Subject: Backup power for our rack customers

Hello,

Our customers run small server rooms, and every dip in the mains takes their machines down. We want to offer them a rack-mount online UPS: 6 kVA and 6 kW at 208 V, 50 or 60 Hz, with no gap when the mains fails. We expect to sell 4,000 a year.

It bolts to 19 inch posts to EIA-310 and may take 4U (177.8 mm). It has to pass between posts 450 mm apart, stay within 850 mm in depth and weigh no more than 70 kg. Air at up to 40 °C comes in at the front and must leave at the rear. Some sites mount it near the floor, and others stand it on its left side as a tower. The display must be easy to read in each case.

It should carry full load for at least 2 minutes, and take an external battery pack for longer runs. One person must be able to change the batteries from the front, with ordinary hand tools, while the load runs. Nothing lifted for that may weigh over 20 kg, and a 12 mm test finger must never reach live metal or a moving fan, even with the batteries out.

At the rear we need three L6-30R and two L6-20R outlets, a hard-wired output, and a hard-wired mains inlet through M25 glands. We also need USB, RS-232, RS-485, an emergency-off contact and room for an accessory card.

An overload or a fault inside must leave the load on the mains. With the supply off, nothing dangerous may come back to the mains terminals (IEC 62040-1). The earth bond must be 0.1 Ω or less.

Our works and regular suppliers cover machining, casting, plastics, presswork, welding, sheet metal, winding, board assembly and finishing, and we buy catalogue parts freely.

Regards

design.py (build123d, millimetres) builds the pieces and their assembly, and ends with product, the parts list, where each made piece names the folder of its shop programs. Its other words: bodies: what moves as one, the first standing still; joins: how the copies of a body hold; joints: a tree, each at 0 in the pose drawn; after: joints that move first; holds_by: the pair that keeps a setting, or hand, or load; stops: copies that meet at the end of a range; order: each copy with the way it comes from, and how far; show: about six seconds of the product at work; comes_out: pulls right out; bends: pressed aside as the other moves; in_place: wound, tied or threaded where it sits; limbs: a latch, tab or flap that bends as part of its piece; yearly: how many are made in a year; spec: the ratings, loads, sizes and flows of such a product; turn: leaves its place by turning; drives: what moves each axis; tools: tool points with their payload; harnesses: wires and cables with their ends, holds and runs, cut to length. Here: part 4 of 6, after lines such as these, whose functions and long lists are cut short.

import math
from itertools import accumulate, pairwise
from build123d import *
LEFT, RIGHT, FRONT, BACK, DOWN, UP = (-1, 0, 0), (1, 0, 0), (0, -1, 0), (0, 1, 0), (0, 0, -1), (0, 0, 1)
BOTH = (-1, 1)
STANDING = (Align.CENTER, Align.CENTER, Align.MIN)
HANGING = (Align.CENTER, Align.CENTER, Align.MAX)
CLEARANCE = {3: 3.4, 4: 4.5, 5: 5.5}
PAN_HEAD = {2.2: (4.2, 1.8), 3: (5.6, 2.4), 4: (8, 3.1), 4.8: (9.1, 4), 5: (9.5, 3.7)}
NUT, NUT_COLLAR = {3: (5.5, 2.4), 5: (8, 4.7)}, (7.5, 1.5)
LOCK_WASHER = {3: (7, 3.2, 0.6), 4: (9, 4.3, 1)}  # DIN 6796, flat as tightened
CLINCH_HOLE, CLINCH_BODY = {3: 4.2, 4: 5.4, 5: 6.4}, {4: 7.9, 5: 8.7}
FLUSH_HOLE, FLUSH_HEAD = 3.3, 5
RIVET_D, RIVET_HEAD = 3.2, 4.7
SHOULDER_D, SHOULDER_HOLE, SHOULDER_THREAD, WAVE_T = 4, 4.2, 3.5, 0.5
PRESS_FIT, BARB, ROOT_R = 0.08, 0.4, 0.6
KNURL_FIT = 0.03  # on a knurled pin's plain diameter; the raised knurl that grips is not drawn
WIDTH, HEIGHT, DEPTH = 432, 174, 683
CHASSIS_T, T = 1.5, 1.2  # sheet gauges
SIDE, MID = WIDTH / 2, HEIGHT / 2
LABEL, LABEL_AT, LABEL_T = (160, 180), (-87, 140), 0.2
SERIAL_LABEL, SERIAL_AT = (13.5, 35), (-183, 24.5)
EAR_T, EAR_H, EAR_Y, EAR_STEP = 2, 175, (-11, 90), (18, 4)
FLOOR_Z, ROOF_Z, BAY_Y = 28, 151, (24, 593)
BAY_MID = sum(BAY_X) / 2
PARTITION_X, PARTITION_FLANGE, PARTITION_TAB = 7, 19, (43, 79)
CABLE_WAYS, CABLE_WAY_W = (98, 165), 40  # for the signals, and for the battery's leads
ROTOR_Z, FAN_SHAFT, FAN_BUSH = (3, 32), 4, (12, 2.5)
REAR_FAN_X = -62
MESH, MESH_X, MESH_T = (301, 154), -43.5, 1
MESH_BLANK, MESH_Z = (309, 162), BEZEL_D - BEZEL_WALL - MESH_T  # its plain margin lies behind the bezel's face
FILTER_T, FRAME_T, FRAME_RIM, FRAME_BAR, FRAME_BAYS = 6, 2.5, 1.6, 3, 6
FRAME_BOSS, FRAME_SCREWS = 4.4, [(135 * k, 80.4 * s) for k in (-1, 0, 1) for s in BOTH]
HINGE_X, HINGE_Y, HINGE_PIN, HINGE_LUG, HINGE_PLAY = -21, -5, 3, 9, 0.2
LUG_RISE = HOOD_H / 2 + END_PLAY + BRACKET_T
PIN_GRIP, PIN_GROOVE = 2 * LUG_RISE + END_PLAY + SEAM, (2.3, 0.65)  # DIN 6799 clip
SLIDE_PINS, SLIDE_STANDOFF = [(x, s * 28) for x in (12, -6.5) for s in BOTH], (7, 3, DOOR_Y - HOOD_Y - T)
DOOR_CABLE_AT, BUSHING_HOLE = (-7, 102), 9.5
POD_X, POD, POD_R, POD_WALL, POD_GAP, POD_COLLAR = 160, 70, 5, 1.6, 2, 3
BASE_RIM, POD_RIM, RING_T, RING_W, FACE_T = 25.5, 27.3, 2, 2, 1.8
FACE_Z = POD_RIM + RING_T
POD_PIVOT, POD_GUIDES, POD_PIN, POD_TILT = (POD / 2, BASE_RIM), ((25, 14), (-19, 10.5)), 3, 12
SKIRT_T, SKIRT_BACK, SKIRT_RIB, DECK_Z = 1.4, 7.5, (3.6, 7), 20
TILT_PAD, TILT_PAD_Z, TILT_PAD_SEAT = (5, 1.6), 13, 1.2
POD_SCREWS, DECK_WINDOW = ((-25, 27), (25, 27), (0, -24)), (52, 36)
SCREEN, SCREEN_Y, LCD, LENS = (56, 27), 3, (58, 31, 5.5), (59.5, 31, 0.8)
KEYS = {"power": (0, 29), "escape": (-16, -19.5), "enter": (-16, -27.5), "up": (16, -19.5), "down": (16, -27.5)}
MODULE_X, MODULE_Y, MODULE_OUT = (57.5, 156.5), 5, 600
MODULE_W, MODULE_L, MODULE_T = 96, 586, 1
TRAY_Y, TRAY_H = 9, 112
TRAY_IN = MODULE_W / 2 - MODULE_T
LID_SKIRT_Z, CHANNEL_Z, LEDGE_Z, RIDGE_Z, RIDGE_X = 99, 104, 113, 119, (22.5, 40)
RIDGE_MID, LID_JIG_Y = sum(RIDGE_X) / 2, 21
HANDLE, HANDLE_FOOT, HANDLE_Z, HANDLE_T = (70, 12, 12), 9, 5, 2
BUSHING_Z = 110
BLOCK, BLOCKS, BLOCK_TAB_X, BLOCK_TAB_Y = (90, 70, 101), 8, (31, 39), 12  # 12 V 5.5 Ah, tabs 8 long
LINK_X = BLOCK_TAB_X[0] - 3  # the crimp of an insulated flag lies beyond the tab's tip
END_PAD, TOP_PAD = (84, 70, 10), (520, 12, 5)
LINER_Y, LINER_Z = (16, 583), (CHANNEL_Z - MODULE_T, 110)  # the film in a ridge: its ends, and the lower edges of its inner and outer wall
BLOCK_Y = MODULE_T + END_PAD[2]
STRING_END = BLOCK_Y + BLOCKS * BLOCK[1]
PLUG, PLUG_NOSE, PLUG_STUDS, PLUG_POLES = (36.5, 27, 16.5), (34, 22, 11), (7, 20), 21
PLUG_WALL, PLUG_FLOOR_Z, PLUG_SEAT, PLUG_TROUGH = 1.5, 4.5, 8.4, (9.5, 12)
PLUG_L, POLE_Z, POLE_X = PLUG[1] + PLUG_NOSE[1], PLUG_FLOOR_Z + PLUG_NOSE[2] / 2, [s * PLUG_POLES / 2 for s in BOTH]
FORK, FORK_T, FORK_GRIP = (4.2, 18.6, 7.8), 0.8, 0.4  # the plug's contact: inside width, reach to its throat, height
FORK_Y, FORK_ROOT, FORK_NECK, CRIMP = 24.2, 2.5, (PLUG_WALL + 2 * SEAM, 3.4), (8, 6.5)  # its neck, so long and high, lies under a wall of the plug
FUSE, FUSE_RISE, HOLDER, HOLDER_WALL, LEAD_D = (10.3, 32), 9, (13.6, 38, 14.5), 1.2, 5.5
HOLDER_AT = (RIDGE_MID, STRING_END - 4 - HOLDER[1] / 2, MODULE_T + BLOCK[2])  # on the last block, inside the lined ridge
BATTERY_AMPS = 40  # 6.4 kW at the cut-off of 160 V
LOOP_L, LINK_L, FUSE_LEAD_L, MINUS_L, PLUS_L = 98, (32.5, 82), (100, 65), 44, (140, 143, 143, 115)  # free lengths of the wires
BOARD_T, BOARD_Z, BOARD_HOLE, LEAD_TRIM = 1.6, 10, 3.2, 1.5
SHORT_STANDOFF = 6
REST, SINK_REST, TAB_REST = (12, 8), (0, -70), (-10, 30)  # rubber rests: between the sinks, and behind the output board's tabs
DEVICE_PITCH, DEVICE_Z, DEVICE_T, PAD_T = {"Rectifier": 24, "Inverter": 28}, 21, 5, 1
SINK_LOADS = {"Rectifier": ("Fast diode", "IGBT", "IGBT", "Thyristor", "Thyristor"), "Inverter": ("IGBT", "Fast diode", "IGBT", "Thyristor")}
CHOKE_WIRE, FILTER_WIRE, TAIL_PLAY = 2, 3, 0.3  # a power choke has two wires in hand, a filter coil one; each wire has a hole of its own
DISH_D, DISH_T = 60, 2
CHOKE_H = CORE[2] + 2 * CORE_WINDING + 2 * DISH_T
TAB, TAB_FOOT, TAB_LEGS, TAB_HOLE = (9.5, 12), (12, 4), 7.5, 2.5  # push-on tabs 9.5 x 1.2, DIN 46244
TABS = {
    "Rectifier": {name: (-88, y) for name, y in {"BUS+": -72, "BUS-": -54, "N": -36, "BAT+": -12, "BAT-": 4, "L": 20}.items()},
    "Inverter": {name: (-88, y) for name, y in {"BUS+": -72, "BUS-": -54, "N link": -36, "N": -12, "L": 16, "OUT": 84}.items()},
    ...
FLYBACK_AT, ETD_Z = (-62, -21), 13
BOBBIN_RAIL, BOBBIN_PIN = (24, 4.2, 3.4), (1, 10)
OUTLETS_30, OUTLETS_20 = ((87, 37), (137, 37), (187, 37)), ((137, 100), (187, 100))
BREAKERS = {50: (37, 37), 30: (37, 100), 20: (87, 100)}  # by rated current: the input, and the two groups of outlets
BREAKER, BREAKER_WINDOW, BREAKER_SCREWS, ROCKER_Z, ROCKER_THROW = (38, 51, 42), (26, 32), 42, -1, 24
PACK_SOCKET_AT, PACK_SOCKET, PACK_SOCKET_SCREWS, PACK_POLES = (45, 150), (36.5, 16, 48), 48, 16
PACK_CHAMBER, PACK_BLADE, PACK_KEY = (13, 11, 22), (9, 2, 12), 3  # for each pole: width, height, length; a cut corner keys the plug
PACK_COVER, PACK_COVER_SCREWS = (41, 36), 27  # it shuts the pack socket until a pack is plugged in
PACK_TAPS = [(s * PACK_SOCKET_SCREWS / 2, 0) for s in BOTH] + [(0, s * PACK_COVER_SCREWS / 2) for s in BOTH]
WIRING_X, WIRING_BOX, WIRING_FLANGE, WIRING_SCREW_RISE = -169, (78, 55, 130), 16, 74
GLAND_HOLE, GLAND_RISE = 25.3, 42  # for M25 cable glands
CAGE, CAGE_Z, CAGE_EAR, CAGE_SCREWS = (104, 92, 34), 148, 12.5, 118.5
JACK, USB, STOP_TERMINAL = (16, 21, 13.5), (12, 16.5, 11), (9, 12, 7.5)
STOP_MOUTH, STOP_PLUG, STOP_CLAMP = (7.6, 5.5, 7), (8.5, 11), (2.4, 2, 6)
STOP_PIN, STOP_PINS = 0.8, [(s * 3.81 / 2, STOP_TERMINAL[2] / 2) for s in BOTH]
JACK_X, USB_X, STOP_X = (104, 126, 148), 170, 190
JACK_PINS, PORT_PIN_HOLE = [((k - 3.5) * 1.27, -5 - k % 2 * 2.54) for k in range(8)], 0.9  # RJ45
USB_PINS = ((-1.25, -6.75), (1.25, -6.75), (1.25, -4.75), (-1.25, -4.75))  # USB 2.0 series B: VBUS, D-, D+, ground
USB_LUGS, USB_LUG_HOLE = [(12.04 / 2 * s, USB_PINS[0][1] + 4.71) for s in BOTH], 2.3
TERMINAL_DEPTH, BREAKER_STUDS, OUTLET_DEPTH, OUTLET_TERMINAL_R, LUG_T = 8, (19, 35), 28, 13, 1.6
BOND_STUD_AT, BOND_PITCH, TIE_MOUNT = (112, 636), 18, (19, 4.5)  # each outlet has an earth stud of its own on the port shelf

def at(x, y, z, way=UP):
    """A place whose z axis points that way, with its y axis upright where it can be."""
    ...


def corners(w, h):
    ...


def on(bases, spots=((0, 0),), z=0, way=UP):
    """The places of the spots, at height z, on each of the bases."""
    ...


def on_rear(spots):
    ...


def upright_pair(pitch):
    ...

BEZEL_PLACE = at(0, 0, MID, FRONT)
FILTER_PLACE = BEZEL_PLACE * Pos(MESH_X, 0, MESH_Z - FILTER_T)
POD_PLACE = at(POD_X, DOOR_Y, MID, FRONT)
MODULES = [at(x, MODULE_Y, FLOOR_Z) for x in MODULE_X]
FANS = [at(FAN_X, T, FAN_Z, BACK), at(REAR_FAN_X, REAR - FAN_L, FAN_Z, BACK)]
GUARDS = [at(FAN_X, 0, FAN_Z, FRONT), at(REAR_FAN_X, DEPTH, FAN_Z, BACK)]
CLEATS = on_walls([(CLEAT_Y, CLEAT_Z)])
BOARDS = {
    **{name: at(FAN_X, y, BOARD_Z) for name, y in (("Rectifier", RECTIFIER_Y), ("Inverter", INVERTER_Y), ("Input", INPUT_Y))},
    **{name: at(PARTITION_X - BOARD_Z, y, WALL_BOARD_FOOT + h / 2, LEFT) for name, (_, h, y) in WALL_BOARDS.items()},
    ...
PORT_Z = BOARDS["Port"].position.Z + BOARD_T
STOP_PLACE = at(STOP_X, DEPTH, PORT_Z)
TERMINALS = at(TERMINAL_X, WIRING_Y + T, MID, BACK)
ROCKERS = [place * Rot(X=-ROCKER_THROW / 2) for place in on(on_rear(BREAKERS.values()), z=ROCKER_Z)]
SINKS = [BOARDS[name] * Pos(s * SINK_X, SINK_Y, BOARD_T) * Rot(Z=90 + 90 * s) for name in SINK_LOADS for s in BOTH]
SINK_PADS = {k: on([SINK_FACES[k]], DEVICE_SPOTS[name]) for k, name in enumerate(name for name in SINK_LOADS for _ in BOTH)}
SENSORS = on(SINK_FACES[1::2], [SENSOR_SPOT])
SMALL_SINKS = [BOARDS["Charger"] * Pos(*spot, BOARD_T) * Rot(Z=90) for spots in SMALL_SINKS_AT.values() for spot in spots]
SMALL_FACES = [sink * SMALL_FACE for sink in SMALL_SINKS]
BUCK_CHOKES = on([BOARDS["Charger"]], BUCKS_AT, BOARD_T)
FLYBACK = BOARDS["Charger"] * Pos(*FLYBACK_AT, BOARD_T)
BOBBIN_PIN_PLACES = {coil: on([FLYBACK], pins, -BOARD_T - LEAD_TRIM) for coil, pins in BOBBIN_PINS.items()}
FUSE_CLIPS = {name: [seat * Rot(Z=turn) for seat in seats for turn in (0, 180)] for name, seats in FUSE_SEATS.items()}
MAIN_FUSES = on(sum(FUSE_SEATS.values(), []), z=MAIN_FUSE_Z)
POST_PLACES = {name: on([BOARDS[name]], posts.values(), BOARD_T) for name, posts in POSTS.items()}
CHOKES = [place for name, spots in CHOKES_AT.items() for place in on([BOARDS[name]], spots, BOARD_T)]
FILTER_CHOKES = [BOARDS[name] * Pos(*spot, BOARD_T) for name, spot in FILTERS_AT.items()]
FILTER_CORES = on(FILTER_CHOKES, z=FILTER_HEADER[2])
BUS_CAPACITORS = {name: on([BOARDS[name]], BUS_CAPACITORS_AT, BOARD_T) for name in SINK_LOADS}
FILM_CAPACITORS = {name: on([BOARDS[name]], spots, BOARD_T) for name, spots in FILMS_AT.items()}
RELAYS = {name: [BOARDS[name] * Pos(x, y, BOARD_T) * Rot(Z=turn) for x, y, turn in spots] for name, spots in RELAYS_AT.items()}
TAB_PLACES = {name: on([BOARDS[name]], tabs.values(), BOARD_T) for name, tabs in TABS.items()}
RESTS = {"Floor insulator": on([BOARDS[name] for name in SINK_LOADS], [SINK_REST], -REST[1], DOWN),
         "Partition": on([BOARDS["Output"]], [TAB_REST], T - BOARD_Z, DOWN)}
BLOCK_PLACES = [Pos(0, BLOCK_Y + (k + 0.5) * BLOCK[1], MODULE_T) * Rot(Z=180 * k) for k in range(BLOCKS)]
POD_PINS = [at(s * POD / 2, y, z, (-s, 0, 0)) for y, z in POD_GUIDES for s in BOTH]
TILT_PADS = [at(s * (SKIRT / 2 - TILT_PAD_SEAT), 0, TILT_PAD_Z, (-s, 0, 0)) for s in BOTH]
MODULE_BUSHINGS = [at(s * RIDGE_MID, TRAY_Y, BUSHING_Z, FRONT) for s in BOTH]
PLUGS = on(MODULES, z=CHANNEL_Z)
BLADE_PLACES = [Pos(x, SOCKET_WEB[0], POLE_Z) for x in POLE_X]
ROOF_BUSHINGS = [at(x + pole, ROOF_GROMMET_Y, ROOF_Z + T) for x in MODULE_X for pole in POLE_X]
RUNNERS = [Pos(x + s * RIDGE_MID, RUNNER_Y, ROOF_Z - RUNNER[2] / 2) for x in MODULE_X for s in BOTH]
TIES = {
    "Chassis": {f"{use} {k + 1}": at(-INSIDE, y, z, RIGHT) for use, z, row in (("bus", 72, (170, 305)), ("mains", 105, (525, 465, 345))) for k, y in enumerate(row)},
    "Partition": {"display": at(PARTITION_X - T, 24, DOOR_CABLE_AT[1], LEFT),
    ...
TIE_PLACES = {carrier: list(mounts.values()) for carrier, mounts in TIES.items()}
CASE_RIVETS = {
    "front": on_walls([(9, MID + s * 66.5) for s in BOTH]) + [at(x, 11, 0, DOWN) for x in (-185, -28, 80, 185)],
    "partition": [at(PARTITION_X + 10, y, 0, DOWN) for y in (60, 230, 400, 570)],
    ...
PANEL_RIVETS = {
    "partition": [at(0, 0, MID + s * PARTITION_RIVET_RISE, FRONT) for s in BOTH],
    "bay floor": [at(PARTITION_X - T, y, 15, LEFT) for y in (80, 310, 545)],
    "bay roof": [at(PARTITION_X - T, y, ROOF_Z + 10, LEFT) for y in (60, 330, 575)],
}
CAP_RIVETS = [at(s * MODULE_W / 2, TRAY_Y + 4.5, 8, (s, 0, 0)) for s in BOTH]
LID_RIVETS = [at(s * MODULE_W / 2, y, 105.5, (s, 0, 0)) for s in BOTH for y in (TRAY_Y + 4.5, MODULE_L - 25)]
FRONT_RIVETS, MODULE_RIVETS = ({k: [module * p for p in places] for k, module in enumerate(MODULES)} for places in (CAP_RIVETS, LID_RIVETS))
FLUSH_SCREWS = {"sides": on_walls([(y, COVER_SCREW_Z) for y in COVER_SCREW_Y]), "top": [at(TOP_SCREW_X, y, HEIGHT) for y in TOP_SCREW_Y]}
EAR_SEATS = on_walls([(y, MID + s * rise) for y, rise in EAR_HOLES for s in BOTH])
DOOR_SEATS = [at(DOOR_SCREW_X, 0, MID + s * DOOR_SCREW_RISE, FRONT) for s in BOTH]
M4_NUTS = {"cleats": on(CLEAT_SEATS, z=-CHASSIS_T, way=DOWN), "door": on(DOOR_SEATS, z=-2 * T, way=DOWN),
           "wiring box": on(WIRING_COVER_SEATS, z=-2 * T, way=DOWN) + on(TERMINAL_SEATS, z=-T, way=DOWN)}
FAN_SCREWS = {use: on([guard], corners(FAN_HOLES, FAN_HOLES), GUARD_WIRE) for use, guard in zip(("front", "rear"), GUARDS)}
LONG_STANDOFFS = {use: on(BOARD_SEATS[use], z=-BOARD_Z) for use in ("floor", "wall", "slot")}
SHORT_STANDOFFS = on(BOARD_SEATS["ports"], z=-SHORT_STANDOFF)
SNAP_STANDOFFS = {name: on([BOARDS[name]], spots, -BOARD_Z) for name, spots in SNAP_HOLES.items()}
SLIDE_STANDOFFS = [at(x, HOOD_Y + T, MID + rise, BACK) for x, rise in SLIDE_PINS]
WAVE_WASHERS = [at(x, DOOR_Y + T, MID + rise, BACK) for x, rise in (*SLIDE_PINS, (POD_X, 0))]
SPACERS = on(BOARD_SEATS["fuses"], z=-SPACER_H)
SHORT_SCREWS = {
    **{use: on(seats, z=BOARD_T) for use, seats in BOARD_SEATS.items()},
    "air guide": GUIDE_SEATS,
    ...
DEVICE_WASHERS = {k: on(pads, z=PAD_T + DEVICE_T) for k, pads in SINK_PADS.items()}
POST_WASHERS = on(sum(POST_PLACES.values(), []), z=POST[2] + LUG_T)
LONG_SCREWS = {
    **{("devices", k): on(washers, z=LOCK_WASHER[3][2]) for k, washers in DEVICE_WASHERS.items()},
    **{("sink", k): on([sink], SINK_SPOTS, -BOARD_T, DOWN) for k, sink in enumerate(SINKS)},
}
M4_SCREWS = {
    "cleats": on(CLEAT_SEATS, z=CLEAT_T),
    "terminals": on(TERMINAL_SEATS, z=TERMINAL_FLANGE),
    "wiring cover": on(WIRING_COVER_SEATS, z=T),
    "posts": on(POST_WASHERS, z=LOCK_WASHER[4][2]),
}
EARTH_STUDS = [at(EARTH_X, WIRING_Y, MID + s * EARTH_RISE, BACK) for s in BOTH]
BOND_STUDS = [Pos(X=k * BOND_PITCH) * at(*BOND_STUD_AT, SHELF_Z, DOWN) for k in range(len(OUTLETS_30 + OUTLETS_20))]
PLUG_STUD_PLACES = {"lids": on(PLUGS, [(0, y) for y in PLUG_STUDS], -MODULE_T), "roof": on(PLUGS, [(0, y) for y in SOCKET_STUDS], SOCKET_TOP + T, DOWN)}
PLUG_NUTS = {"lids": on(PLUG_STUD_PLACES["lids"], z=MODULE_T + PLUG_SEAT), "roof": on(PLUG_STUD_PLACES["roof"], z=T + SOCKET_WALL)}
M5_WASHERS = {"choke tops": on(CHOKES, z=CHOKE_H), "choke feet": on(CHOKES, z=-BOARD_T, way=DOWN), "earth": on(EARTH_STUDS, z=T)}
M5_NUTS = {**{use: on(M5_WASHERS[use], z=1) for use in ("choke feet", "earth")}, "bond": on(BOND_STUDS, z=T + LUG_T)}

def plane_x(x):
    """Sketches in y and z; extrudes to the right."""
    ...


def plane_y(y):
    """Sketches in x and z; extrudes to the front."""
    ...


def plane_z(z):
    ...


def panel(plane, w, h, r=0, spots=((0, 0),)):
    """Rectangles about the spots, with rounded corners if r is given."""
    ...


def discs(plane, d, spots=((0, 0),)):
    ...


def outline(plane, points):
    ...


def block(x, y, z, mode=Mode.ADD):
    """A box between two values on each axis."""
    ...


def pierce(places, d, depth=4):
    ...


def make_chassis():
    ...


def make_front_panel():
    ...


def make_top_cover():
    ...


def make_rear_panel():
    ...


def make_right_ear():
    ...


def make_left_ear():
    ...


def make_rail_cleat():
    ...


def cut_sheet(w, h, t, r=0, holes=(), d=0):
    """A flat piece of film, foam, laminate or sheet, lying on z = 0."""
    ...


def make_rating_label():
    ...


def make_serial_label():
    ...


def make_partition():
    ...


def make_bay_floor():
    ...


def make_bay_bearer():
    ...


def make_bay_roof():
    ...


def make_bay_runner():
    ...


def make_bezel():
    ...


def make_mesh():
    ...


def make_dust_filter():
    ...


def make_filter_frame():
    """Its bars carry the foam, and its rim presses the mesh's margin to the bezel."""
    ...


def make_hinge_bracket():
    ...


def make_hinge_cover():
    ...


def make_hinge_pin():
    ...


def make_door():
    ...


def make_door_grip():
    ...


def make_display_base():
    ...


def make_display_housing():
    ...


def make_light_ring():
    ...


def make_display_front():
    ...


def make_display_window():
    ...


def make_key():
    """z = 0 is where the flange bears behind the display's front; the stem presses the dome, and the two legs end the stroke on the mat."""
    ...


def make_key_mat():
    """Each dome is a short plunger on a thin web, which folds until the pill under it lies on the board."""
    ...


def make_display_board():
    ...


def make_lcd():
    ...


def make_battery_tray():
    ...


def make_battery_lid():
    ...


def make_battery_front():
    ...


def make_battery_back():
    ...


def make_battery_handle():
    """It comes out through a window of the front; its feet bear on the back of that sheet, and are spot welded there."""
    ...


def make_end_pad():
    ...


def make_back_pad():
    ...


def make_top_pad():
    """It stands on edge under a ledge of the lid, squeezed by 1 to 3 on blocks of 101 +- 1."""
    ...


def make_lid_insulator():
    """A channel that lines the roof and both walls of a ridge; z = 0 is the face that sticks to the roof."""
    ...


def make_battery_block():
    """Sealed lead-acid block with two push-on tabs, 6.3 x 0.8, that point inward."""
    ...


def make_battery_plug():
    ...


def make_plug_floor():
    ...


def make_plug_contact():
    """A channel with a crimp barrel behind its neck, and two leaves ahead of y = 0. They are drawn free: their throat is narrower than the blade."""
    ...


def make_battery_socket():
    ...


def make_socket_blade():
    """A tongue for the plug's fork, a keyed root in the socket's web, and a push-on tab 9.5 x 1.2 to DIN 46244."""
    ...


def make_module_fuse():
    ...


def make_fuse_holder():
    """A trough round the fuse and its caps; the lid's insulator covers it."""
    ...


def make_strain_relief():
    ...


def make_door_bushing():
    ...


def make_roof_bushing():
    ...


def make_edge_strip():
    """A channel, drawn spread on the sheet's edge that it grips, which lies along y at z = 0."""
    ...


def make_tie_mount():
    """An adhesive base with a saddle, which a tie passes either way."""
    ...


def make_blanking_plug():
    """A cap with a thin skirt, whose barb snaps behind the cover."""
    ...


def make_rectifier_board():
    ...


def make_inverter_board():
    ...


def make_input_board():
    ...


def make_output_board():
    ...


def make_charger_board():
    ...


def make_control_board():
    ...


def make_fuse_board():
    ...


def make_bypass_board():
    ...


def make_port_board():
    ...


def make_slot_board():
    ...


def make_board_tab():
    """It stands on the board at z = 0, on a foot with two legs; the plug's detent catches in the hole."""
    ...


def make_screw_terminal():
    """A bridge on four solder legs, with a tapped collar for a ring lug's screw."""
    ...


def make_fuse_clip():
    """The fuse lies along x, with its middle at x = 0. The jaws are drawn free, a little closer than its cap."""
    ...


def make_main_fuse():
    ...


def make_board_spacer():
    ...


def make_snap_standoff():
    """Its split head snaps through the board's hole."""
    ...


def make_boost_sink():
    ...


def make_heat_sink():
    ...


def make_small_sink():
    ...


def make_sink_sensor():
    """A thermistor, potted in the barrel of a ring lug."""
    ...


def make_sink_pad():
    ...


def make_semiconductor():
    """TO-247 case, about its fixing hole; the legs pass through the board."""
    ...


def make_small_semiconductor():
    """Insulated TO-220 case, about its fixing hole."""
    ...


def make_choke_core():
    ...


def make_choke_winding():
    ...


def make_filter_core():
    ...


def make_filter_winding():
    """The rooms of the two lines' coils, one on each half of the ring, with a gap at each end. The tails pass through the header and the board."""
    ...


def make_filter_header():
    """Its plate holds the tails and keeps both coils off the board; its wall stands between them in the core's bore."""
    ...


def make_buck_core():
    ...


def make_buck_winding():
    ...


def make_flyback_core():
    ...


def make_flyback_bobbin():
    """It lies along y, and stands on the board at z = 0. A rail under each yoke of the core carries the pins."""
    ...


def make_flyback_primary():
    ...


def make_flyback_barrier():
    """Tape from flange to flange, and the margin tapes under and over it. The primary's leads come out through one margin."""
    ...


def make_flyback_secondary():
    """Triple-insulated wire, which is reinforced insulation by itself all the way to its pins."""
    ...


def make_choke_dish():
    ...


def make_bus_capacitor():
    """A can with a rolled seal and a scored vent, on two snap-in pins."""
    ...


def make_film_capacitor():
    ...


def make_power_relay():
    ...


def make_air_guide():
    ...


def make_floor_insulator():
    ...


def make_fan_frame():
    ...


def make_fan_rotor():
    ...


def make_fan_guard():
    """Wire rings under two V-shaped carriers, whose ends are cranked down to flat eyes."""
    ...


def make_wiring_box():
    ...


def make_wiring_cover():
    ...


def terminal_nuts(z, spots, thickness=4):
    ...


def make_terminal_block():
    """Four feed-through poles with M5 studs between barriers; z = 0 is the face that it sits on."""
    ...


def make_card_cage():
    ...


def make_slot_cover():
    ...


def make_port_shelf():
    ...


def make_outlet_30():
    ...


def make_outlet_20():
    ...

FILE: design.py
def make_breaker():
    w, h = BREAKER_WINDOW
    with BuildPart() as breaker:
        extrude(panel(plane_z(-T), *BREAKER[:2], 1), -BREAKER[2])
        extrude(panel(plane_z(-T), w, h), T + 1)
        extrude(panel(plane_z(1), w - 3, h - 3), -11, mode=Mode.SUBTRACT)
        extrude(discs(Plane.YZ, 3.1, [(0, ROCKER_Z)]), w / 2, both=True, mode=Mode.SUBTRACT)
        extrude(discs(plane_z(-T - BREAKER[2]), 5, corners(*BREAKER_STUDS)), -10)  # M5 studs
        terminal_nuts(-T - BREAKER[2] - LUG_T, corners(*BREAKER_STUDS))
        pierce(upright_pair(BREAKER_SCREWS), 3, 8)
    return breaker.part

def make_breaker_rocker():
    w, h = BREAKER_WINDOW[0] - 3.4, BREAKER_WINDOW[1] - 7
    with BuildPart() as rocker:
        extrude(outline(Plane.YZ, [(-h / 2, -3), (h / 2, -3), (h / 2, 5), (0, 3), (-h / 2, 5)]), w / 2, both=True)
        extrude(discs(Plane.YZ, 3), w / 2 + 1.5, both=True)
    return rocker.part


def make_pack_socket():
    """Each live blade lies 10 deep in a chamber of its own, behind an insulating fin that leaves two slits of 4.5: IP20 to IEC 60529 without plug or cover."""
    (w, h, length), (chamber_w, chamber_h, depth), (blade_w, blade_t, blade_l) = PACK_SOCKET, PACK_CHAMBER, PACK_BLADE
    middles = [(s * PACK_POLES / 2, 0) for s in BOTH]
    with BuildPart() as socket:
        extrude(panel(Plane.XY, w, h, 2), -length)
        extrude(panel(plane_z(-T), PACK_SOCKET_SCREWS + 10, PACK_COVER[1], 3), -4)
        with BuildSketch() as chambers, Locations(*middles):
            Rectangle(chamber_w, chamber_h)
            chamfer(chambers.vertices().group_by(Axis.Y)[-1].sort_by(Axis.X)[-1], PACK_KEY)
        extrude(amount=-depth, mode=Mode.SUBTRACT)
        extrude(panel(Plane.XY, chamber_w, blade_t, spots=middles), blade_l - depth)  # the fins, of the housing's plastic
        extrude(panel(plane_z(-depth), blade_w, blade_t, spots=middles), blade_l)
        pierce(PACK_TAPS, 3, 6)
    return socket.part


def make_pack_cover():
    return cut_sheet(*PACK_COVER, T, 2, upright_pair(PACK_COVER_SCREWS), CLEARANCE[3])


def port_body(size):
    """A board socket stands on z = 0, with its mouth at y = 0."""
    w, length, h = size
    block((-w / 2, w / 2), (-length, 0), (0, h))


def make_data_jack():
    """Mouth and latch way of an 8P8C jack, IEC 60603-7."""
    floor, depth = 1.6, 14
    with BuildPart() as jack:
        port_body(JACK)
        for w, h in ((11.9, 6.9), (6.2, 8.4), (4.1, 10.6)):
            block((-w / 2, w / 2), (-depth, 0), (floor, floor + h), Mode.SUBTRACT)
        for k in range(8):
            extrude(outline(plane_x(1.02 * (k - 3.5)), [(-depth, floor), (-3, floor), (-depth, floor + 2.5)]), 0.23, both=True)
    return jack.part


def make_usb_socket():
    """Mouth, tongue, pins and screen lugs of a USB 2.0 series B receptacle."""
    middle, depth, foot = [(0, USB[2] / 2)], 8.9, Plane((0, -USB[1] / 2, -BOARD_T - LEAD_TRIM))
    with BuildPart() as socket:
        port_body(USB)
        with BuildSketch(plane_y(0)) as mouth, Locations(*middle):
            Rectangle(8.45, 7.78)
            chamfer(mouth.vertices().group_by(Axis.Y)[-1], 1.4)
        extrude(amount=depth, mode=Mode.SUBTRACT)
        extrude(panel(plane_y(-0.5), 5.6, 3.18, 0.4, middle), depth)
        extrude(discs(foot, PORT_PIN_HOLE - TAIL_PLAY, USB_PINS), BOARD_T + LEAD_TRIM)
        extrude(panel(foot, 0.4, USB_LUG_HOLE - TAIL_PLAY, spots=USB_LUGS), BOARD_T + LEAD_TRIM + 1)
    return socket.part


def make_stop_terminal():
    w, h, depth = STOP_MOUTH
    with BuildPart() as terminal:
        port_body(STOP_TERMINAL)
        extrude(panel(plane_y(0), w, h, spots=[(0, STOP_TERMINAL[2] / 2)]), depth, mode=Mode.SUBTRACT)
        extrude(discs(plane_y(-1), STOP_PIN, STOP_PINS), depth)
    return terminal.part


def make_stop_plug():
    """Drawn on the datum of the terminal. Two screws from above shut its clamps."""
    (w, h, depth), (length, height), low = STOP_MOUTH, STOP_PLUG, (STOP_TERMINAL[2] - STOP_MOUTH[1]) / 2
    with BuildPart() as plug:
        block((-w / 2, w / 2), (-depth, 0), (low, low + h))
        block((-w / 2, w / 2), (0, length), (0, height))
        chamfer(plug.edges().filter_by(Axis.X).group_by(Axis.Z)[-1], 1.5)
        extrude(discs(plane_y(-0.5), STOP_PIN - KNURL_FIT, STOP_PINS), depth, mode=Mode.SUBTRACT)
        extrude(panel(plane_y(length), *STOP_CLAMP[:2], spots=STOP_PINS), STOP_CLAMP[2], mode=Mode.SUBTRACT)
        extrude(discs(plane_z(height), 2.8, [(x, length / 2) for x, _ in STOP_PINS]), -2, mode=Mode.SUBTRACT)
    return plug.part


# Standard parts

def cross_recess(z, span, depth):
    for size in ((span, span / 4.5), (span / 4.5, span)):
        extrude(panel(plane_z(z), *size), -depth, mode=Mode.SUBTRACT)


def make_pan_screw(d, length, point=0):
    head, h = PAN_HEAD[d]
    tip = [(0.1 * d, -length), (d / 2, point - length)] if point else [(0.38 * d, -length), (d / 2, 0.12 * d - length)]
    with BuildPart() as screw:
        revolve(outline(Plane.XZ, [(0, -length), *tip, (d / 2, 0), (head / 2, 0), (head / 2, h), (0, h)]), Axis.Z)
        fillet(screw.edges().filter_by(GeomType.CIRCLE).sort_by(Axis.Z)[-1], 0.55 * h)
        cross_recess(h, 0.52 * head, 0.5 * h)
    return screw.part


def make_flush_screw():
    with BuildPart() as screw:
        revolve(outline(Plane.XZ, [(0, -6), (1.5, -6), (1.5, 1.5 - FLUSH_HEAD / 2), (FLUSH_HEAD / 2, 0), (0, 0)]), Axis.Z)
        cross_recess(0, 2.7, 0.9)
    return screw.part


def make_shoulder_screw():
    with BuildPart() as screw:
        Cylinder(4.5, 1.6, align=STANDING)
        Cylinder(SHOULDER_D / 2, T + WAVE_T, align=HANGING)
        Cylinder(1.5, T + WAVE_T + SHOULDER_THREAD, align=HANGING)
        cross_recess(1.6, 4, 1)
    return screw.part


def make_rivet(grip, tail):
    """A countersunk rivet, as set."""
    r, head, bore = RIVET_D / 2, RIVET_HEAD / 2, 0.8
    with BuildPart() as rivet:
        revolve(outline(Plane.XZ, [(bore, 0), (bore, -grip - tail), (head, -grip - tail), (head, -grip), (r, -grip), (r, r - head), (head, 0)]), Axis.Z)
    return rivet.part


def make_sleeve(outer, bore, length):
    """Washers, standoffs, inserts, studs and pins."""
    with BuildPart() as sleeve:
        Cylinder(outer / 2, abs(length), align=STANDING if length > 0 else HANGING)
        if bore:
            Hole(bore / 2)
    return sleeve.part


def make_wave_washer():
    """Drawn as it sits; free, it is bent to 0.9 high."""
    t, r, squeeze = 0.2, 4.5, 0.05
    with BuildPart() as washer:
        with BuildSketch(Plane.XZ):
            with BuildLine(mode=Mode.PRIVATE) as wave:
                ThreePointArc((-r, WAVE_T - t / 2), (0, t / 2 - squeeze), (r, WAVE_T - t / 2))
            SlotArc(wave.edge(), t)
        extrude(amount=r + 1, both=True)
        Cylinder(r - 0.1, 4 * WAVE_T, mode=Mode.INTERSECT)
        Hole(SHOULDER_HOLE / 2)
    return washer.part


def make_clinch_nut(d):
    with BuildPart() as nut:
        Cylinder(CLINCH_BODY[d] / 2, 2, align=STANDING)
        Cylinder((CLINCH_HOLE[d] + PRESS_FIT) / 2, 0.9, align=HANGING)
        Hole(d / 2)
    return nut.part


def make_nut(d):
    with BuildPart() as nut:
        with BuildSketch():
            RegularPolygon(NUT[d][0] / 2, 6, major_radius=False)
            Circle(d / 2, mode=Mode.SUBTRACT)
        extrude(amount=NUT[d][1])
    return nut.part


def make_lock_nut(d):
    with BuildPart() as nut:
        add(make_nut(d))
        extrude(discs(plane_z(NUT[d][1]), NUT_COLLAR[0]), NUT_COLLAR[1], taper=20)
        Hole(d / 2)
    return nut.part


def make_board_rest():
    with BuildPart() as rest:
        extrude(discs(Plane.XY, REST[0]), -REST[1], taper=7)
    return rest.part


def make_e_clip():
    with BuildPart() as clip:
        Cylinder(3, 0.6, align=STANDING)
        Hole(PIN_GROOVE[0] / 2)
        block((0, 3), (-0.95, 0.95), (0, 0.6), Mode.SUBTRACT)
    return clip.part


def placed(piece, places):
    """A copy at each place of a list, or of a table of lists."""
    return [place * piece for place in (sum(places.values(), []) if isinstance(places, dict) else places)]


def in_modules(*places):
    return [module * place for module in MODULES for place in places]


# The semiconductors by kind and sink; a left sink's spots run from the rear to the front
SINK_ROWS = [row[::s] for row in SINK_LOADS.values() for s in BOTH]
SEMICONDUCTORS = {
    kind: {k: on([pad for pad, name in zip(pads, SINK_ROWS[k]) if name == kind], z=PAD_T) for k, pads in SINK_PADS.items()}
    for kind in ("IGBT", "Fast diode", "Thyristor")
}
PAD_Z, TOP_PAD_Z = 3 + END_PAD[1] / 2, LEDGE_Z - MODULE_T - TOP_PAD[1] / 2

if __name__ == "__main__":
    assembly = Compound(children=[
        Location() * make_chassis(),  # Chassis-1
        Location() * make_front_panel(),  # Front panel-1
        Location() * make_rear_panel(),  # Rear panel-1
        Location() * make_top_cover(),  # Top cover-1
        Location() * make_left_ear(),  # Left ear-1
        Location() * make_right_ear(),  # Right ear-1
        *placed(make_rail_cleat(), CLEATS),  # Rail cleat
        at(*LABEL_AT, HEIGHT) * make_rating_label(),  # Rating label-1
        at(SERIAL_AT[0], 0, SERIAL_AT[1], FRONT) * make_serial_label(),  # Serial label-1
        Location() * make_partition(),  # Partition-1
        *placed(make_edge_strip(), [at(PARTITION_X - T / 2, y, ROOF_Z + T) for y in CABLE_WAYS]),  # Edge strip
        Location() * make_bay_floor(),  # Bay floor-1
        at(BAY_MID, BAY_Y[0], CHASSIS_T) * make_bay_bearer(),  # Bay bearer-1
        Location() * make_bay_roof(),  # Bay roof-1
        *placed(make_bay_runner(), RUNNERS),  # Bay runner
        *placed(make_roof_bushing(), ROOF_BUSHINGS),  # Roof bushing
        *placed(make_battery_socket(), PLUGS),  # Battery socket
        *placed(make_socket_blade(), [plug * blade for plug in PLUGS for blade in BLADE_PLACES]),  # Socket blade

        BEZEL_PLACE * make_bezel(),  # Bezel-1
        BEZEL_PLACE * Pos(MESH_X, 0, MESH_Z) * make_mesh(),  # Mesh-1
        FILTER_PLACE * make_dust_filter(),  # Dust filter-1
        FILTER_PLACE * make_filter_frame(),  # Filter frame-1
        *placed(make_pan_screw(2.2, 9.5, 1.5), on([FILTER_PLACE], FRAME_SCREWS, -FRAME_T, DOWN)),  # Frame screw

        Location() * make_hinge_bracket(),  # Hinge bracket-1
        Location() * make_hinge_cover(),  # Hinge cover-1
        at(HINGE_X, HINGE_Y, MID + LUG_RISE) * make_hinge_pin(),  # Hinge pin-1
        at(HINGE_X, HINGE_Y, MID + LUG_RISE - PIN_GRIP - PIN_GROOVE[1]) * Rot(Z=90) * make_e_clip(),  # Hinge clip-1
        Location() * make_door(),  # Door-1
        Location() * make_door_grip(),  # Door grip-1
        at(DOOR_CABLE_AT[0], 0, DOOR_CABLE_AT[1], FRONT) * make_door_bushing(),  # Door bushing-1
        *placed(make_sleeve(*SLIDE_STANDOFF), SLIDE_STANDOFFS),  # Slide standoff
        *placed(make_wave_washer(), WAVE_WASHERS),  # Wave washer
        *placed(make_shoulder_screw(), on(WAVE_WASHERS, z=WAVE_T)),  # Shoulder screw
        *placed(make_pan_screw(4, 8), on(DOOR_SEATS, z=T)),  # Door screw

        POD_PLACE * make_display_base(),  # Display base-1
        POD_PLACE * Rot(X=180) * make_sleeve(4, 3, -4),  # Swivel insert-1
        *placed(make_sleeve(POD_PIN, 0, 6), [POD_PLACE * pin for pin in POD_PINS]),  # Tilt pin
        *placed(make_sleeve(TILT_PAD[0], 0, -TILT_PAD[1]), [POD_PLACE * pad for pad in TILT_PADS]),  # Tilt pad
        POD_PLACE * make_display_housing(),  # Display housing-1
        BOARDS["Display"] * make_display_board(),  # Display board-1
        POD_PLACE * Pos(0, SCREEN_Y, DECK_Z + BOARD_T) * make_lcd(),  # LCD-1
        POD_PLACE * Pos(Z=DECK_Z + BOARD_T) * make_key_mat(),  # Key mat-1
        POD_PLACE * Pos(Z=POD_RIM) * make_light_ring(),  # Light ring-1
        POD_PLACE * Pos(Z=FACE_Z) * make_display_front(),  # Display front-1
        POD_PLACE * Pos(0, SCREEN_Y, FACE_Z + FACE_T - LENS[2]) * make_display_window(),  # Display window-1
        *placed(make_key(), on([POD_PLACE], KEYS.values(), FACE_Z)),  # Key
        *placed(make_pan_screw(2.2, 9.5, 1.5), on([POD_PLACE], POD_SCREWS, DECK_Z - POD_WALL, DOWN)),  # Display screw

        *placed(make_battery_tray(), MODULES),  # Battery tray
        *placed(make_battery_lid(), MODULES),  # Battery lid
        *placed(make_battery_front(), MODULES),  # Battery front
        *placed(make_battery_back(), MODULES),  # Battery back
        *placed(make_battery_handle(), in_modules(Pos(Z=HANDLE_Z))),  # Battery handle
        *placed(make_battery_block(), in_modules(*BLOCK_PLACES)),  # Battery block
        *placed(make_end_pad(), in_modules(at(0, MODULE_T, PAD_Z, BACK), at(0, STRING_END, PAD_Z, BACK))),  # End pad
        *placed(make_back_pad(), in_modules(at(0, MODULE_L - MODULE_T, PAD_Z, FRONT))),  # Back pad
        *placed(make_top_pad(), in_modules(*[at(s * (TRAY_IN - MODULE_T), (BLOCK_Y + STRING_END) / 2, TOP_PAD_Z, (-s, 0, 0)) for s in BOTH])),  # Top pad
        *placed(make_lid_insulator(), in_modules(*[Pos(s * RIDGE_MID, sum(LINER_Y) / 2, RIDGE_Z - MODULE_T) * Rot(Z=90 - 90 * s) for s in BOTH])),  # Lid insulator
        *placed(make_fuse_holder(), in_modules(Pos(*HOLDER_AT))),  # Fuse holder
        *placed(make_module_fuse(), in_modules(Pos(*HOLDER_AT) * Pos(Z=FUSE_RISE))),  # Module fuse
        *placed(make_battery_plug(), PLUGS),  # Battery plug
        *placed(make_plug_floor(), PLUGS),  # Plug floor
        *placed(make_plug_contact(), on(PLUGS, [(x, FORK_Y) for x in POLE_X], PLUG_FLOOR_Z + PLUG_WALL)),  # Plug contact
        *placed(make_sleeve(3, 0, 12), PLUG_STUD_PLACES),  # Plug stud
        *placed(make_nut(3), PLUG_NUTS),  # Plug nut
        *placed(make_strain_relief(), in_modules(*MODULE_BUSHINGS)),  # Strain relief
        *placed(make_rivet(2 * MODULE_T, 2), MODULE_RIVETS),  # Module rivet
        *placed(make_rivet(2 * MODULE_T, 0.5), FRONT_RIVETS),  # Front rivet

        *placed(make_fan_frame(), FANS),  # Fan frame
        *placed(make_fan_rotor(), FANS),  # Fan rotor
        *placed(make_sleeve(FAN_BUSH[0], FAN_SHAFT, FAN_BUSH[1]), on(FANS, z=ROTOR_Z[0] - 1)),  # Fan bush
        *placed(make_fan_guard(), GUARDS),  # Fan guard
        *placed(make_pan_screw(4.8, 13, 3), FAN_SCREWS),  # Fan screw

        BOARDS["Rectifier"] * make_rectifier_board(),  # Rectifier board-1
        BOARDS["Inverter"] * make_inverter_board(),  # Inverter board-1
        BOARDS["Input"] * make_input_board(),  # Input board-1
        BOARDS["Output"] * make_output_board(),  # Output board-1
        BOARDS["Charger"] * make_charger_board(),  # Charger board-1
        BOARDS["Control"] * make_control_board(),  # Control board-1
        BOARDS["Port"] * make_port_board(),  # Port board-1
        BOARDS["Slot"] * make_slot_board(),  # Slot board-1
        BOARDS["Fuse"] * make_fuse_board(),  # Fuse board-1
        BOARDS["Bypass"] * make_bypass_board(),  # Bypass board-1
        *placed(make_board_spacer(), SPACERS),  # Board spacer
        *placed(make_fuse_clip(), FUSE_CLIPS),  # Fuse clip
        *placed(make_main_fuse(), MAIN_FUSES),  # Main fuse
        *placed(make_screw_terminal(), POST_PLACES),  # Screw terminal
        *placed(make_board_tab(), TAB_PLACES),  # Board tab
        *placed(make_boost_sink(), SINKS[:2]),  # Boost sink
        *placed(make_heat_sink(), SINKS[2:]),  # Heat sink
        *placed(make_sink_pad(), SINK_PADS),  # Sink pad
        *placed(make_sink_sensor(), SENSORS),  # Sink sensor
        *placed(make_semiconductor(), SEMICONDUCTORS["IGBT"]),  # IGBT
        *placed(make_semiconductor(), SEMICONDUCTORS["Fast diode"]),  # Fast diode
        *placed(make_semiconductor(), SEMICONDUCTORS["Thyristor"]),  # Thyristor
        *placed(make_choke_core(), on(CHOKES, z=DISH_T)),  # Choke core
        *placed(make_choke_winding(), on(CHOKES, z=DISH_T)),  # Choke winding
        *placed(make_choke_dish(), CHOKES + on(CHOKES, z=CHOKE_H, way=DOWN)),  # Choke dish
        *placed(make_pan_screw(5, 50), on(CHOKES, z=CHOKE_H + 1)),  # Choke bolt
        *placed(make_filter_header(), FILTER_CHOKES),  # Filter header
        *placed(make_filter_core(), FILTER_CORES),  # Filter core
        *placed(make_filter_winding(), FILTER_CORES),  # Filter winding
        *placed(make_small_sink(), SMALL_SINKS),  # Small sink
        *placed(make_small_semiconductor(), SMALL_FACES[:2]),  # Charger IGBT
        SMALL_FACES[2] * make_small_semiconductor(),  # Flyback switch-1
        SMALL_FACES[3] * make_small_semiconductor(),  # Flyback diode-1
        *placed(make_buck_core(), BUCK_CHOKES),  # Buck core
        *placed(make_buck_winding(), BUCK_CHOKES),  # Buck winding
        FLYBACK * make_flyback_bobbin(),  # Flyback bobbin-1
        *placed(make_sleeve(BOBBIN_PIN[0], 0, BOBBIN_PIN[1]), BOBBIN_PIN_PLACES),  # Bobbin pin
        FLYBACK * make_flyback_primary(),  # Flyback primary-1
        FLYBACK * make_flyback_barrier(),  # Flyback barrier-1
        FLYBACK * make_flyback_secondary(),  # Flyback secondary-1
        *placed(make_flyback_core(), [FLYBACK * at(0, 0, ETD_Z, way) for way in (BACK, FRONT)]),  # Flyback core
        *placed(make_bus_capacitor(), BUS_CAPACITORS),  # Bus capacitor
        *placed(make_film_capacitor(), FILM_CAPACITORS),  # Film capacitor
        *placed(make_power_relay(), RELAYS),  # Power relay
        Location() * make_air_guide(),  # Air guide-1
        Location() * make_floor_insulator(),  # Floor insulator-1
        *placed(make_board_rest(), RESTS),  # Board rest
        *placed(make_tie_mount(), TIE_PLACES),  # Tie mount

        Location() * make_wiring_box(),  # Wiring box-1
        at(WIRING_X, DEPTH, MID, BACK) * make_wiring_cover(),  # Wiring cover-1
        *placed(make_blanking_plug(), on(on_rear([(WIRING_X, MID)]), upright_pair(2 * GLAND_RISE), T)),  # Blanking plug
        TERMINALS * make_terminal_block(),  # Terminal block-1
        *placed(make_sleeve(5, 0, 15), EARTH_STUDS + BOND_STUDS),  # Earth stud
        Location() * make_card_cage(),  # Card cage-1
        at(REAR_FAN_X, DEPTH, CAGE_Z, BACK) * make_slot_cover(),  # Slot cover-1
        Location() * make_port_shelf(),  # Port shelf-1
        *placed(make_outlet_30(), on_rear(OUTLETS_30)),  # Outlet 30 A
        *placed(make_outlet_20(), on_rear(OUTLETS_20)),  # Outlet 20 A
        *placed(make_breaker(), on_rear([BREAKERS[50]])),  # Breaker 50 A
        *placed(make_breaker(), on_rear([BREAKERS[30]])),  # Breaker 30 A
        *placed(make_breaker(), on_rear([BREAKERS[20]])),  # Breaker 20 A
        ROCKERS[0] * make_breaker_rocker(),  # Rocker 50 A-1
        ROCKERS[1] * make_breaker_rocker(),  # Rocker 30 A-1
        ROCKERS[2] * make_breaker_rocker(),  # Rocker 20 A-1
        *placed(make_pack_socket(), on_rear([PACK_SOCKET_AT])),  # Pack socket
        *placed(make_pack_cover(), on_rear([PACK_SOCKET_AT])),  # Pack cover
        *placed(make_data_jack(), [at(x, DEPTH, PORT_Z) for x in JACK_X]),  # Data jack
        at(USB_X, DEPTH, PORT_Z) * make_usb_socket(),  # USB socket-1
        STOP_PLACE * make_stop_terminal(),  # Stop terminal-1
        STOP_PLACE * make_stop_plug(),  # Stop plug-1

        *placed(make_rivet(CHASSIS_T + T, 2), CASE_RIVETS),  # Case rivet
        *placed(make_rivet(2 * T, 2), PANEL_RIVETS),  # Panel rivet
        *placed(make_flush_screw(), FLUSH_SCREWS),  # Cover screw
        *placed(make_pan_screw(5, 8), on(EAR_SEATS, z=EAR_T)),  # Ear screw
        *placed(make_pan_screw(3, 6), SHORT_SCREWS),  # Screw M3x6
        *placed(make_pan_screw(3, 12), LONG_SCREWS),  # Screw M3x12
        *placed(make_pan_screw(4, 8), M4_SCREWS),  # Screw M4x8
        *placed(make_clinch_nut(4), M4_NUTS),  # Clinch nut M4
        *placed(make_clinch_nut(5), on(EAR_SEATS, z=-CHASSIS_T, way=DOWN)),  # Clinch nut M5
        *placed(make_sleeve(CLINCH_HOLE[3], 3, BOARD_Z), LONG_STANDOFFS),  # Long standoff

        *placed(make_sleeve(CLINCH_HOLE[3], 3, SHORT_STANDOFF), SHORT_STANDOFFS),  # Short standoff
        *placed(make_snap_standoff(), SNAP_STANDOFFS),  # Snap standoff
        *placed(make_sleeve(10, 5.3, 1), M5_WASHERS),  # Washer M5
        *placed(make_sleeve(*LOCK_WASHER[3]), DEVICE_WASHERS),  # Lock washer M3
        *placed(make_sleeve(*LOCK_WASHER[4]), POST_WASHERS),  # Lock washer M4
        *placed(make_lock_nut(5), M5_NUTS),  # Nut M5
    ])


def copies(name, count, first=1):
    return [f"{name}-{first + k}" for k in range(count)]


def listed(name, table, *uses):
    """The copies of a piece that serve these uses in its table, each with its place."""
    every = [(use, place) for use, places in table.items() for place in places]
    return {f"{name}-{k + 1}": place for k, (use, place) in enumerate(every) if use in uses}


def put(names, way=None, travel=30):
    names = [names] if isinstance(names, str) else list(names)
    return {"put": names, "from": list(way), "travel": travel} if way else {"put": names}


def driven(names, travel=20, sense=1):
    """Steps that bring each fastener in along its own axis."""
    ways = {}
    for name, place in names.items():
        ways.setdefault(tuple(sense * round(v) for v in Plane(place).z_dir), []).append(name)
    return [put(group, way, travel) for way, group in ways.items()]


def joined(names, others, how):
    return [[name, other, how] for name in names for other in ([others] if isinstance(others, str) else others)]


def made(name, material, finish, **words):
    return {name: {"folder": name.lower().replace(" ", "_"), "material": material, "finish": finish, **words}}


def bought(name, what, finish, material=None, grams=None, **words):
    return {name: {"bought": what, "finish": finish, **({"material": material} if material else {}), **({"grams": grams} if grams else {}), **words}}


def tapped(spots, start, end, male=False):
    return [{"male": male, "d": 3, "pitch": 0.5, "from": [x, y, start], "to": [x, y, end]} for x, y in spots]


def module_copies(k):
    counts = {"Battery tray": 1, "Battery lid": 1, "Battery front": 1, "Battery back": 1, "Battery handle": 1, "Battery block": BLOCKS, "End pad": 2,
              "Back pad": 1, "Top pad": 2, "Lid insulator": 2, "Fuse holder": 1, "Module fuse": 1, "Battery plug": 1, "Plug stud": 2, "Plug nut": 2, "Strain relief": 2,
              "Plug floor": 1, "Plug contact": 2, "Module rivet": len(LID_RIVETS), "Front rivet": len(CAP_RIVETS)}
    return {name: copies(name, count, k * count + 1) for name, count in counts.items()}


def module_joins(k):
    c = module_copies(k)
    tray, lid, front, back = c["Battery tray"], c["Battery lid"], c["Battery front"], c["Battery back"]
    return [
        *joined(back, tray, "weld"), *joined(c["Battery handle"], front, "weld"), *joined(lid, tray, "snap"),
        *joined(listed("Front rivet", FRONT_RIVETS, k), front, "stake"),
        *joined(listed("Module rivet", MODULE_RIVETS, k), lid, "stake"),
        *joined(c["Plug stud"], lid, "press"), *joined(c["Strain relief"], front, "snap"),
        *joined(c["Top pad"] + c["Lid insulator"], lid, "glue"), *joined(c["End pad"][:1], front, "glue"),
        *joined(c["End pad"][1:] + back, c["Back pad"], "glue"), *joined(c["Module fuse"] + c["Battery block"][-1:], c["Fuse holder"], "glue"),
    ]


def module_steps(k):
    """The front is riveted to the empty tray. The contacts are crimped on their leads in the open, and the plug is closed over them last."""
    c = module_copies(k)
    return [
        {"group": f"front {k + 1}", "steps": [
            put(c["Battery front"]), put(c["Battery handle"], BACK), put(c["Strain relief"], FRONT), put(c["End pad"][0], BACK)]},
        {"group": f"tray {k + 1}", "steps": [
            put(c["Battery tray"]), put(c["Battery back"], BACK), put(f"@front {k + 1}", FRONT), *driven(listed("Front rivet", FRONT_RIVETS, k)),
            put(c["Back pad"], UP, 120), put(c["End pad"][1], UP, 120)]},
        {"group": f"lid {k + 1}", "steps": [put(c["Battery lid"], UP), put(c["Plug stud"], DOWN), put(c["Top pad"] + c["Lid insulator"], DOWN)]},
        {"group": f"module {k + 1}", "steps": [
            put(f"@tray {k + 1}"), {"put": c["Battery block"][:1], "path": [[0, 10, 0], [0, 0, 120]]},
            put(c["Battery block"][1::2], UP, 120), put(c["Battery block"][2::2], UP, 120), put(c["Fuse holder"], UP), put(c["Module fuse"], UP),
            put(f"@lid {k + 1}", UP, 40), *driven(listed("Module rivet", MODULE_RIVETS, k)),
            put(c["Plug floor"], UP), put(c["Plug contact"], UP), put(c["Battery plug"], UP), put(c["Plug nut"], UP)]},
    ]


def module_harnesses(k):
    """The string's links and its three leads: plug, blocks 1 to 8, fuse, and back along the right ridge to the plug."""
    c, side = module_copies(k), SIDES[k].capitalize()
    crimp_z, behind = CHANNEL_Z + PLUG_FLOOR_Z + PLUG_WALL + FORK_T + FORK[0] / 2, (STRING_END + MODULE_L) / 2

    def point(x, y, z):
        return [MODULE_X[k] + x, MODULE_Y + y, FLOOR_Z + z]

    def tab(n, s, way):
        y = (BLOCK_PLACES[n] * Pos(Y=BLOCK_TAB_Y)).position.Y
        return {"on": c["Battery block"][n], "by": "flag", "mm2": 6, "at": point(s * LINK_X, y + 3 * way, MODULE_T + BLOCK[2] + 4), "out": [0, way, 0]}

    def pole(s):
        mouth = point(s * PLUG_POLES / 2, FORK_Y - FORK_NECK[0] - CRIMP[0], crimp_z)
        return {"on": c["Plug contact"][s > 0], "by": "weld", "at": mouth, "out": FRONT}  # a hot crimp: the barrel is closed and resistance welded in one stroke

    def fuse(s):
        x, y, z = HOLDER_AT
        return {"on": c["Module fuse"][0], "by": "weld", "at": point(x, y + s * FUSE[1] / 2, z + FUSE_RISE), "out": [0, s, 0]}

    def relief(s):
        return {"bushing": {"by": c["Strain relief"][s > 0], "at": point(s * RIDGE_MID, TRAY_Y, BUSHING_Z), "along": BACK}}

    def loop(s):
        return [LOOP_L, point(s * PLUG_POLES / 2, 2, crimp_z), point(s * 8, -11, BUSHING_Z), point(s * 21, -25, BUSHING_Z - 6), point(s * 35, -11, BUSHING_Z - 3), "bushing"]

    def wire(name, a, b, way, colour="black", holds=None):
        return {"name": f"{side} battery {name}", "after": c["Module fuse"][0], "ends": {"a": a, "b": b}, "holds": holds or {},
                "runs": [["a", *way, "b"]], "wires": [[f"{side} {name}", "a.1", "b.1", f"AWG10 silicone {colour}", BATTERY_AMPS]]}

    crossing = [FUSE_LEAD_L[0], point(-RIDGE_MID, STRING_END - 8, BUSHING_Z), point(-RIDGE_MID, behind, 96), "tape", FUSE_LEAD_L[1], point(RIDGE_MID, behind, 96)]
    on_pad = {"tape": {"by": "tape", "on": c["End pad"][1], "at": point(0, STRING_END + END_PAD[2] - LEAD_D / 2, PAD_Z + (END_PAD[1] + LEAD_D) / 2), "along": RIGHT}}
    tapes, ridge = {}, []
    for n, length in zip(range(1, BLOCKS - 1, 2), PLUS_L):  # the plus lead lies over each link, and is taped down behind it
        y = BLOCK_PLACES[n].position.Y
        tapes[f"tape {n}"] = {"by": "tape", "on": c["Battery block"][n], "at": point(RIDGE_MID, y + 28, MODULE_T + BLOCK[2] + LEAD_D / 2), "along": BACK}
        ridge += [length, point(RIDGE_MID, y - BLOCK[1] / 2, RIDGE_Z - 5.5), f"tape {n}"]
    return [
        *[wire(f"link {n + 1}", tab(n, (-1) ** n, 1), tab(n + 1, (-1) ** n, -1), [LINK_L[n % 2]]) for n in range(BLOCKS - 1)],
        wire("fuse lead", tab(BLOCKS - 1, -1, 1), fuse(1), crossing, "white", on_pad),
        wire("minus", pole(-1), tab(0, -1, -1), [*loop(-1), MINUS_L], "grey", relief(-1)),
        wire("plus", pole(1), fuse(-1), [*loop(1), *ridge, PLUS_L[-1]], "white", {**relief(1), **tapes}),
    ]


# Wiring of the case. In the runs a number is a free length, and a triple a point that the wires are led through

def tie_mounts(carrier):
    return list(listed("Tie mount", TIE_PLACES, carrier))


def ties(along, bundle, *names, **words):
    """Ties on these mounts, round a bundle so thick."""
    mounts = {name: (mount, place) for carrier in TIES for mount, (name, place) in zip(tie_mounts(carrier), TIES[carrier].items())}
    return {name: {"tie": mounts[name][0], "at": (mounts[name][1] * Pos(Z=TIE_MOUNT[1] + bundle / 2)).position, "along": along, **words} for name in names}


def push_ons(board, *names):
    tabs = dict(zip(TABS[board], listed("Board tab", TAB_PLACES, board).items()))
    return {f"{board} {name}": {"on": tabs[name][0], "by": "spade 9.5", "mm2": 10, "amps": 50, "out": Plane(tabs[name][1]).z_dir,
                                "row": Plane(tabs[name][1]).x_dir, "at": (tabs[name][1] * Pos(Z=TAB_FOOT[1] + TAB[1] / 2)).position} for name in names}
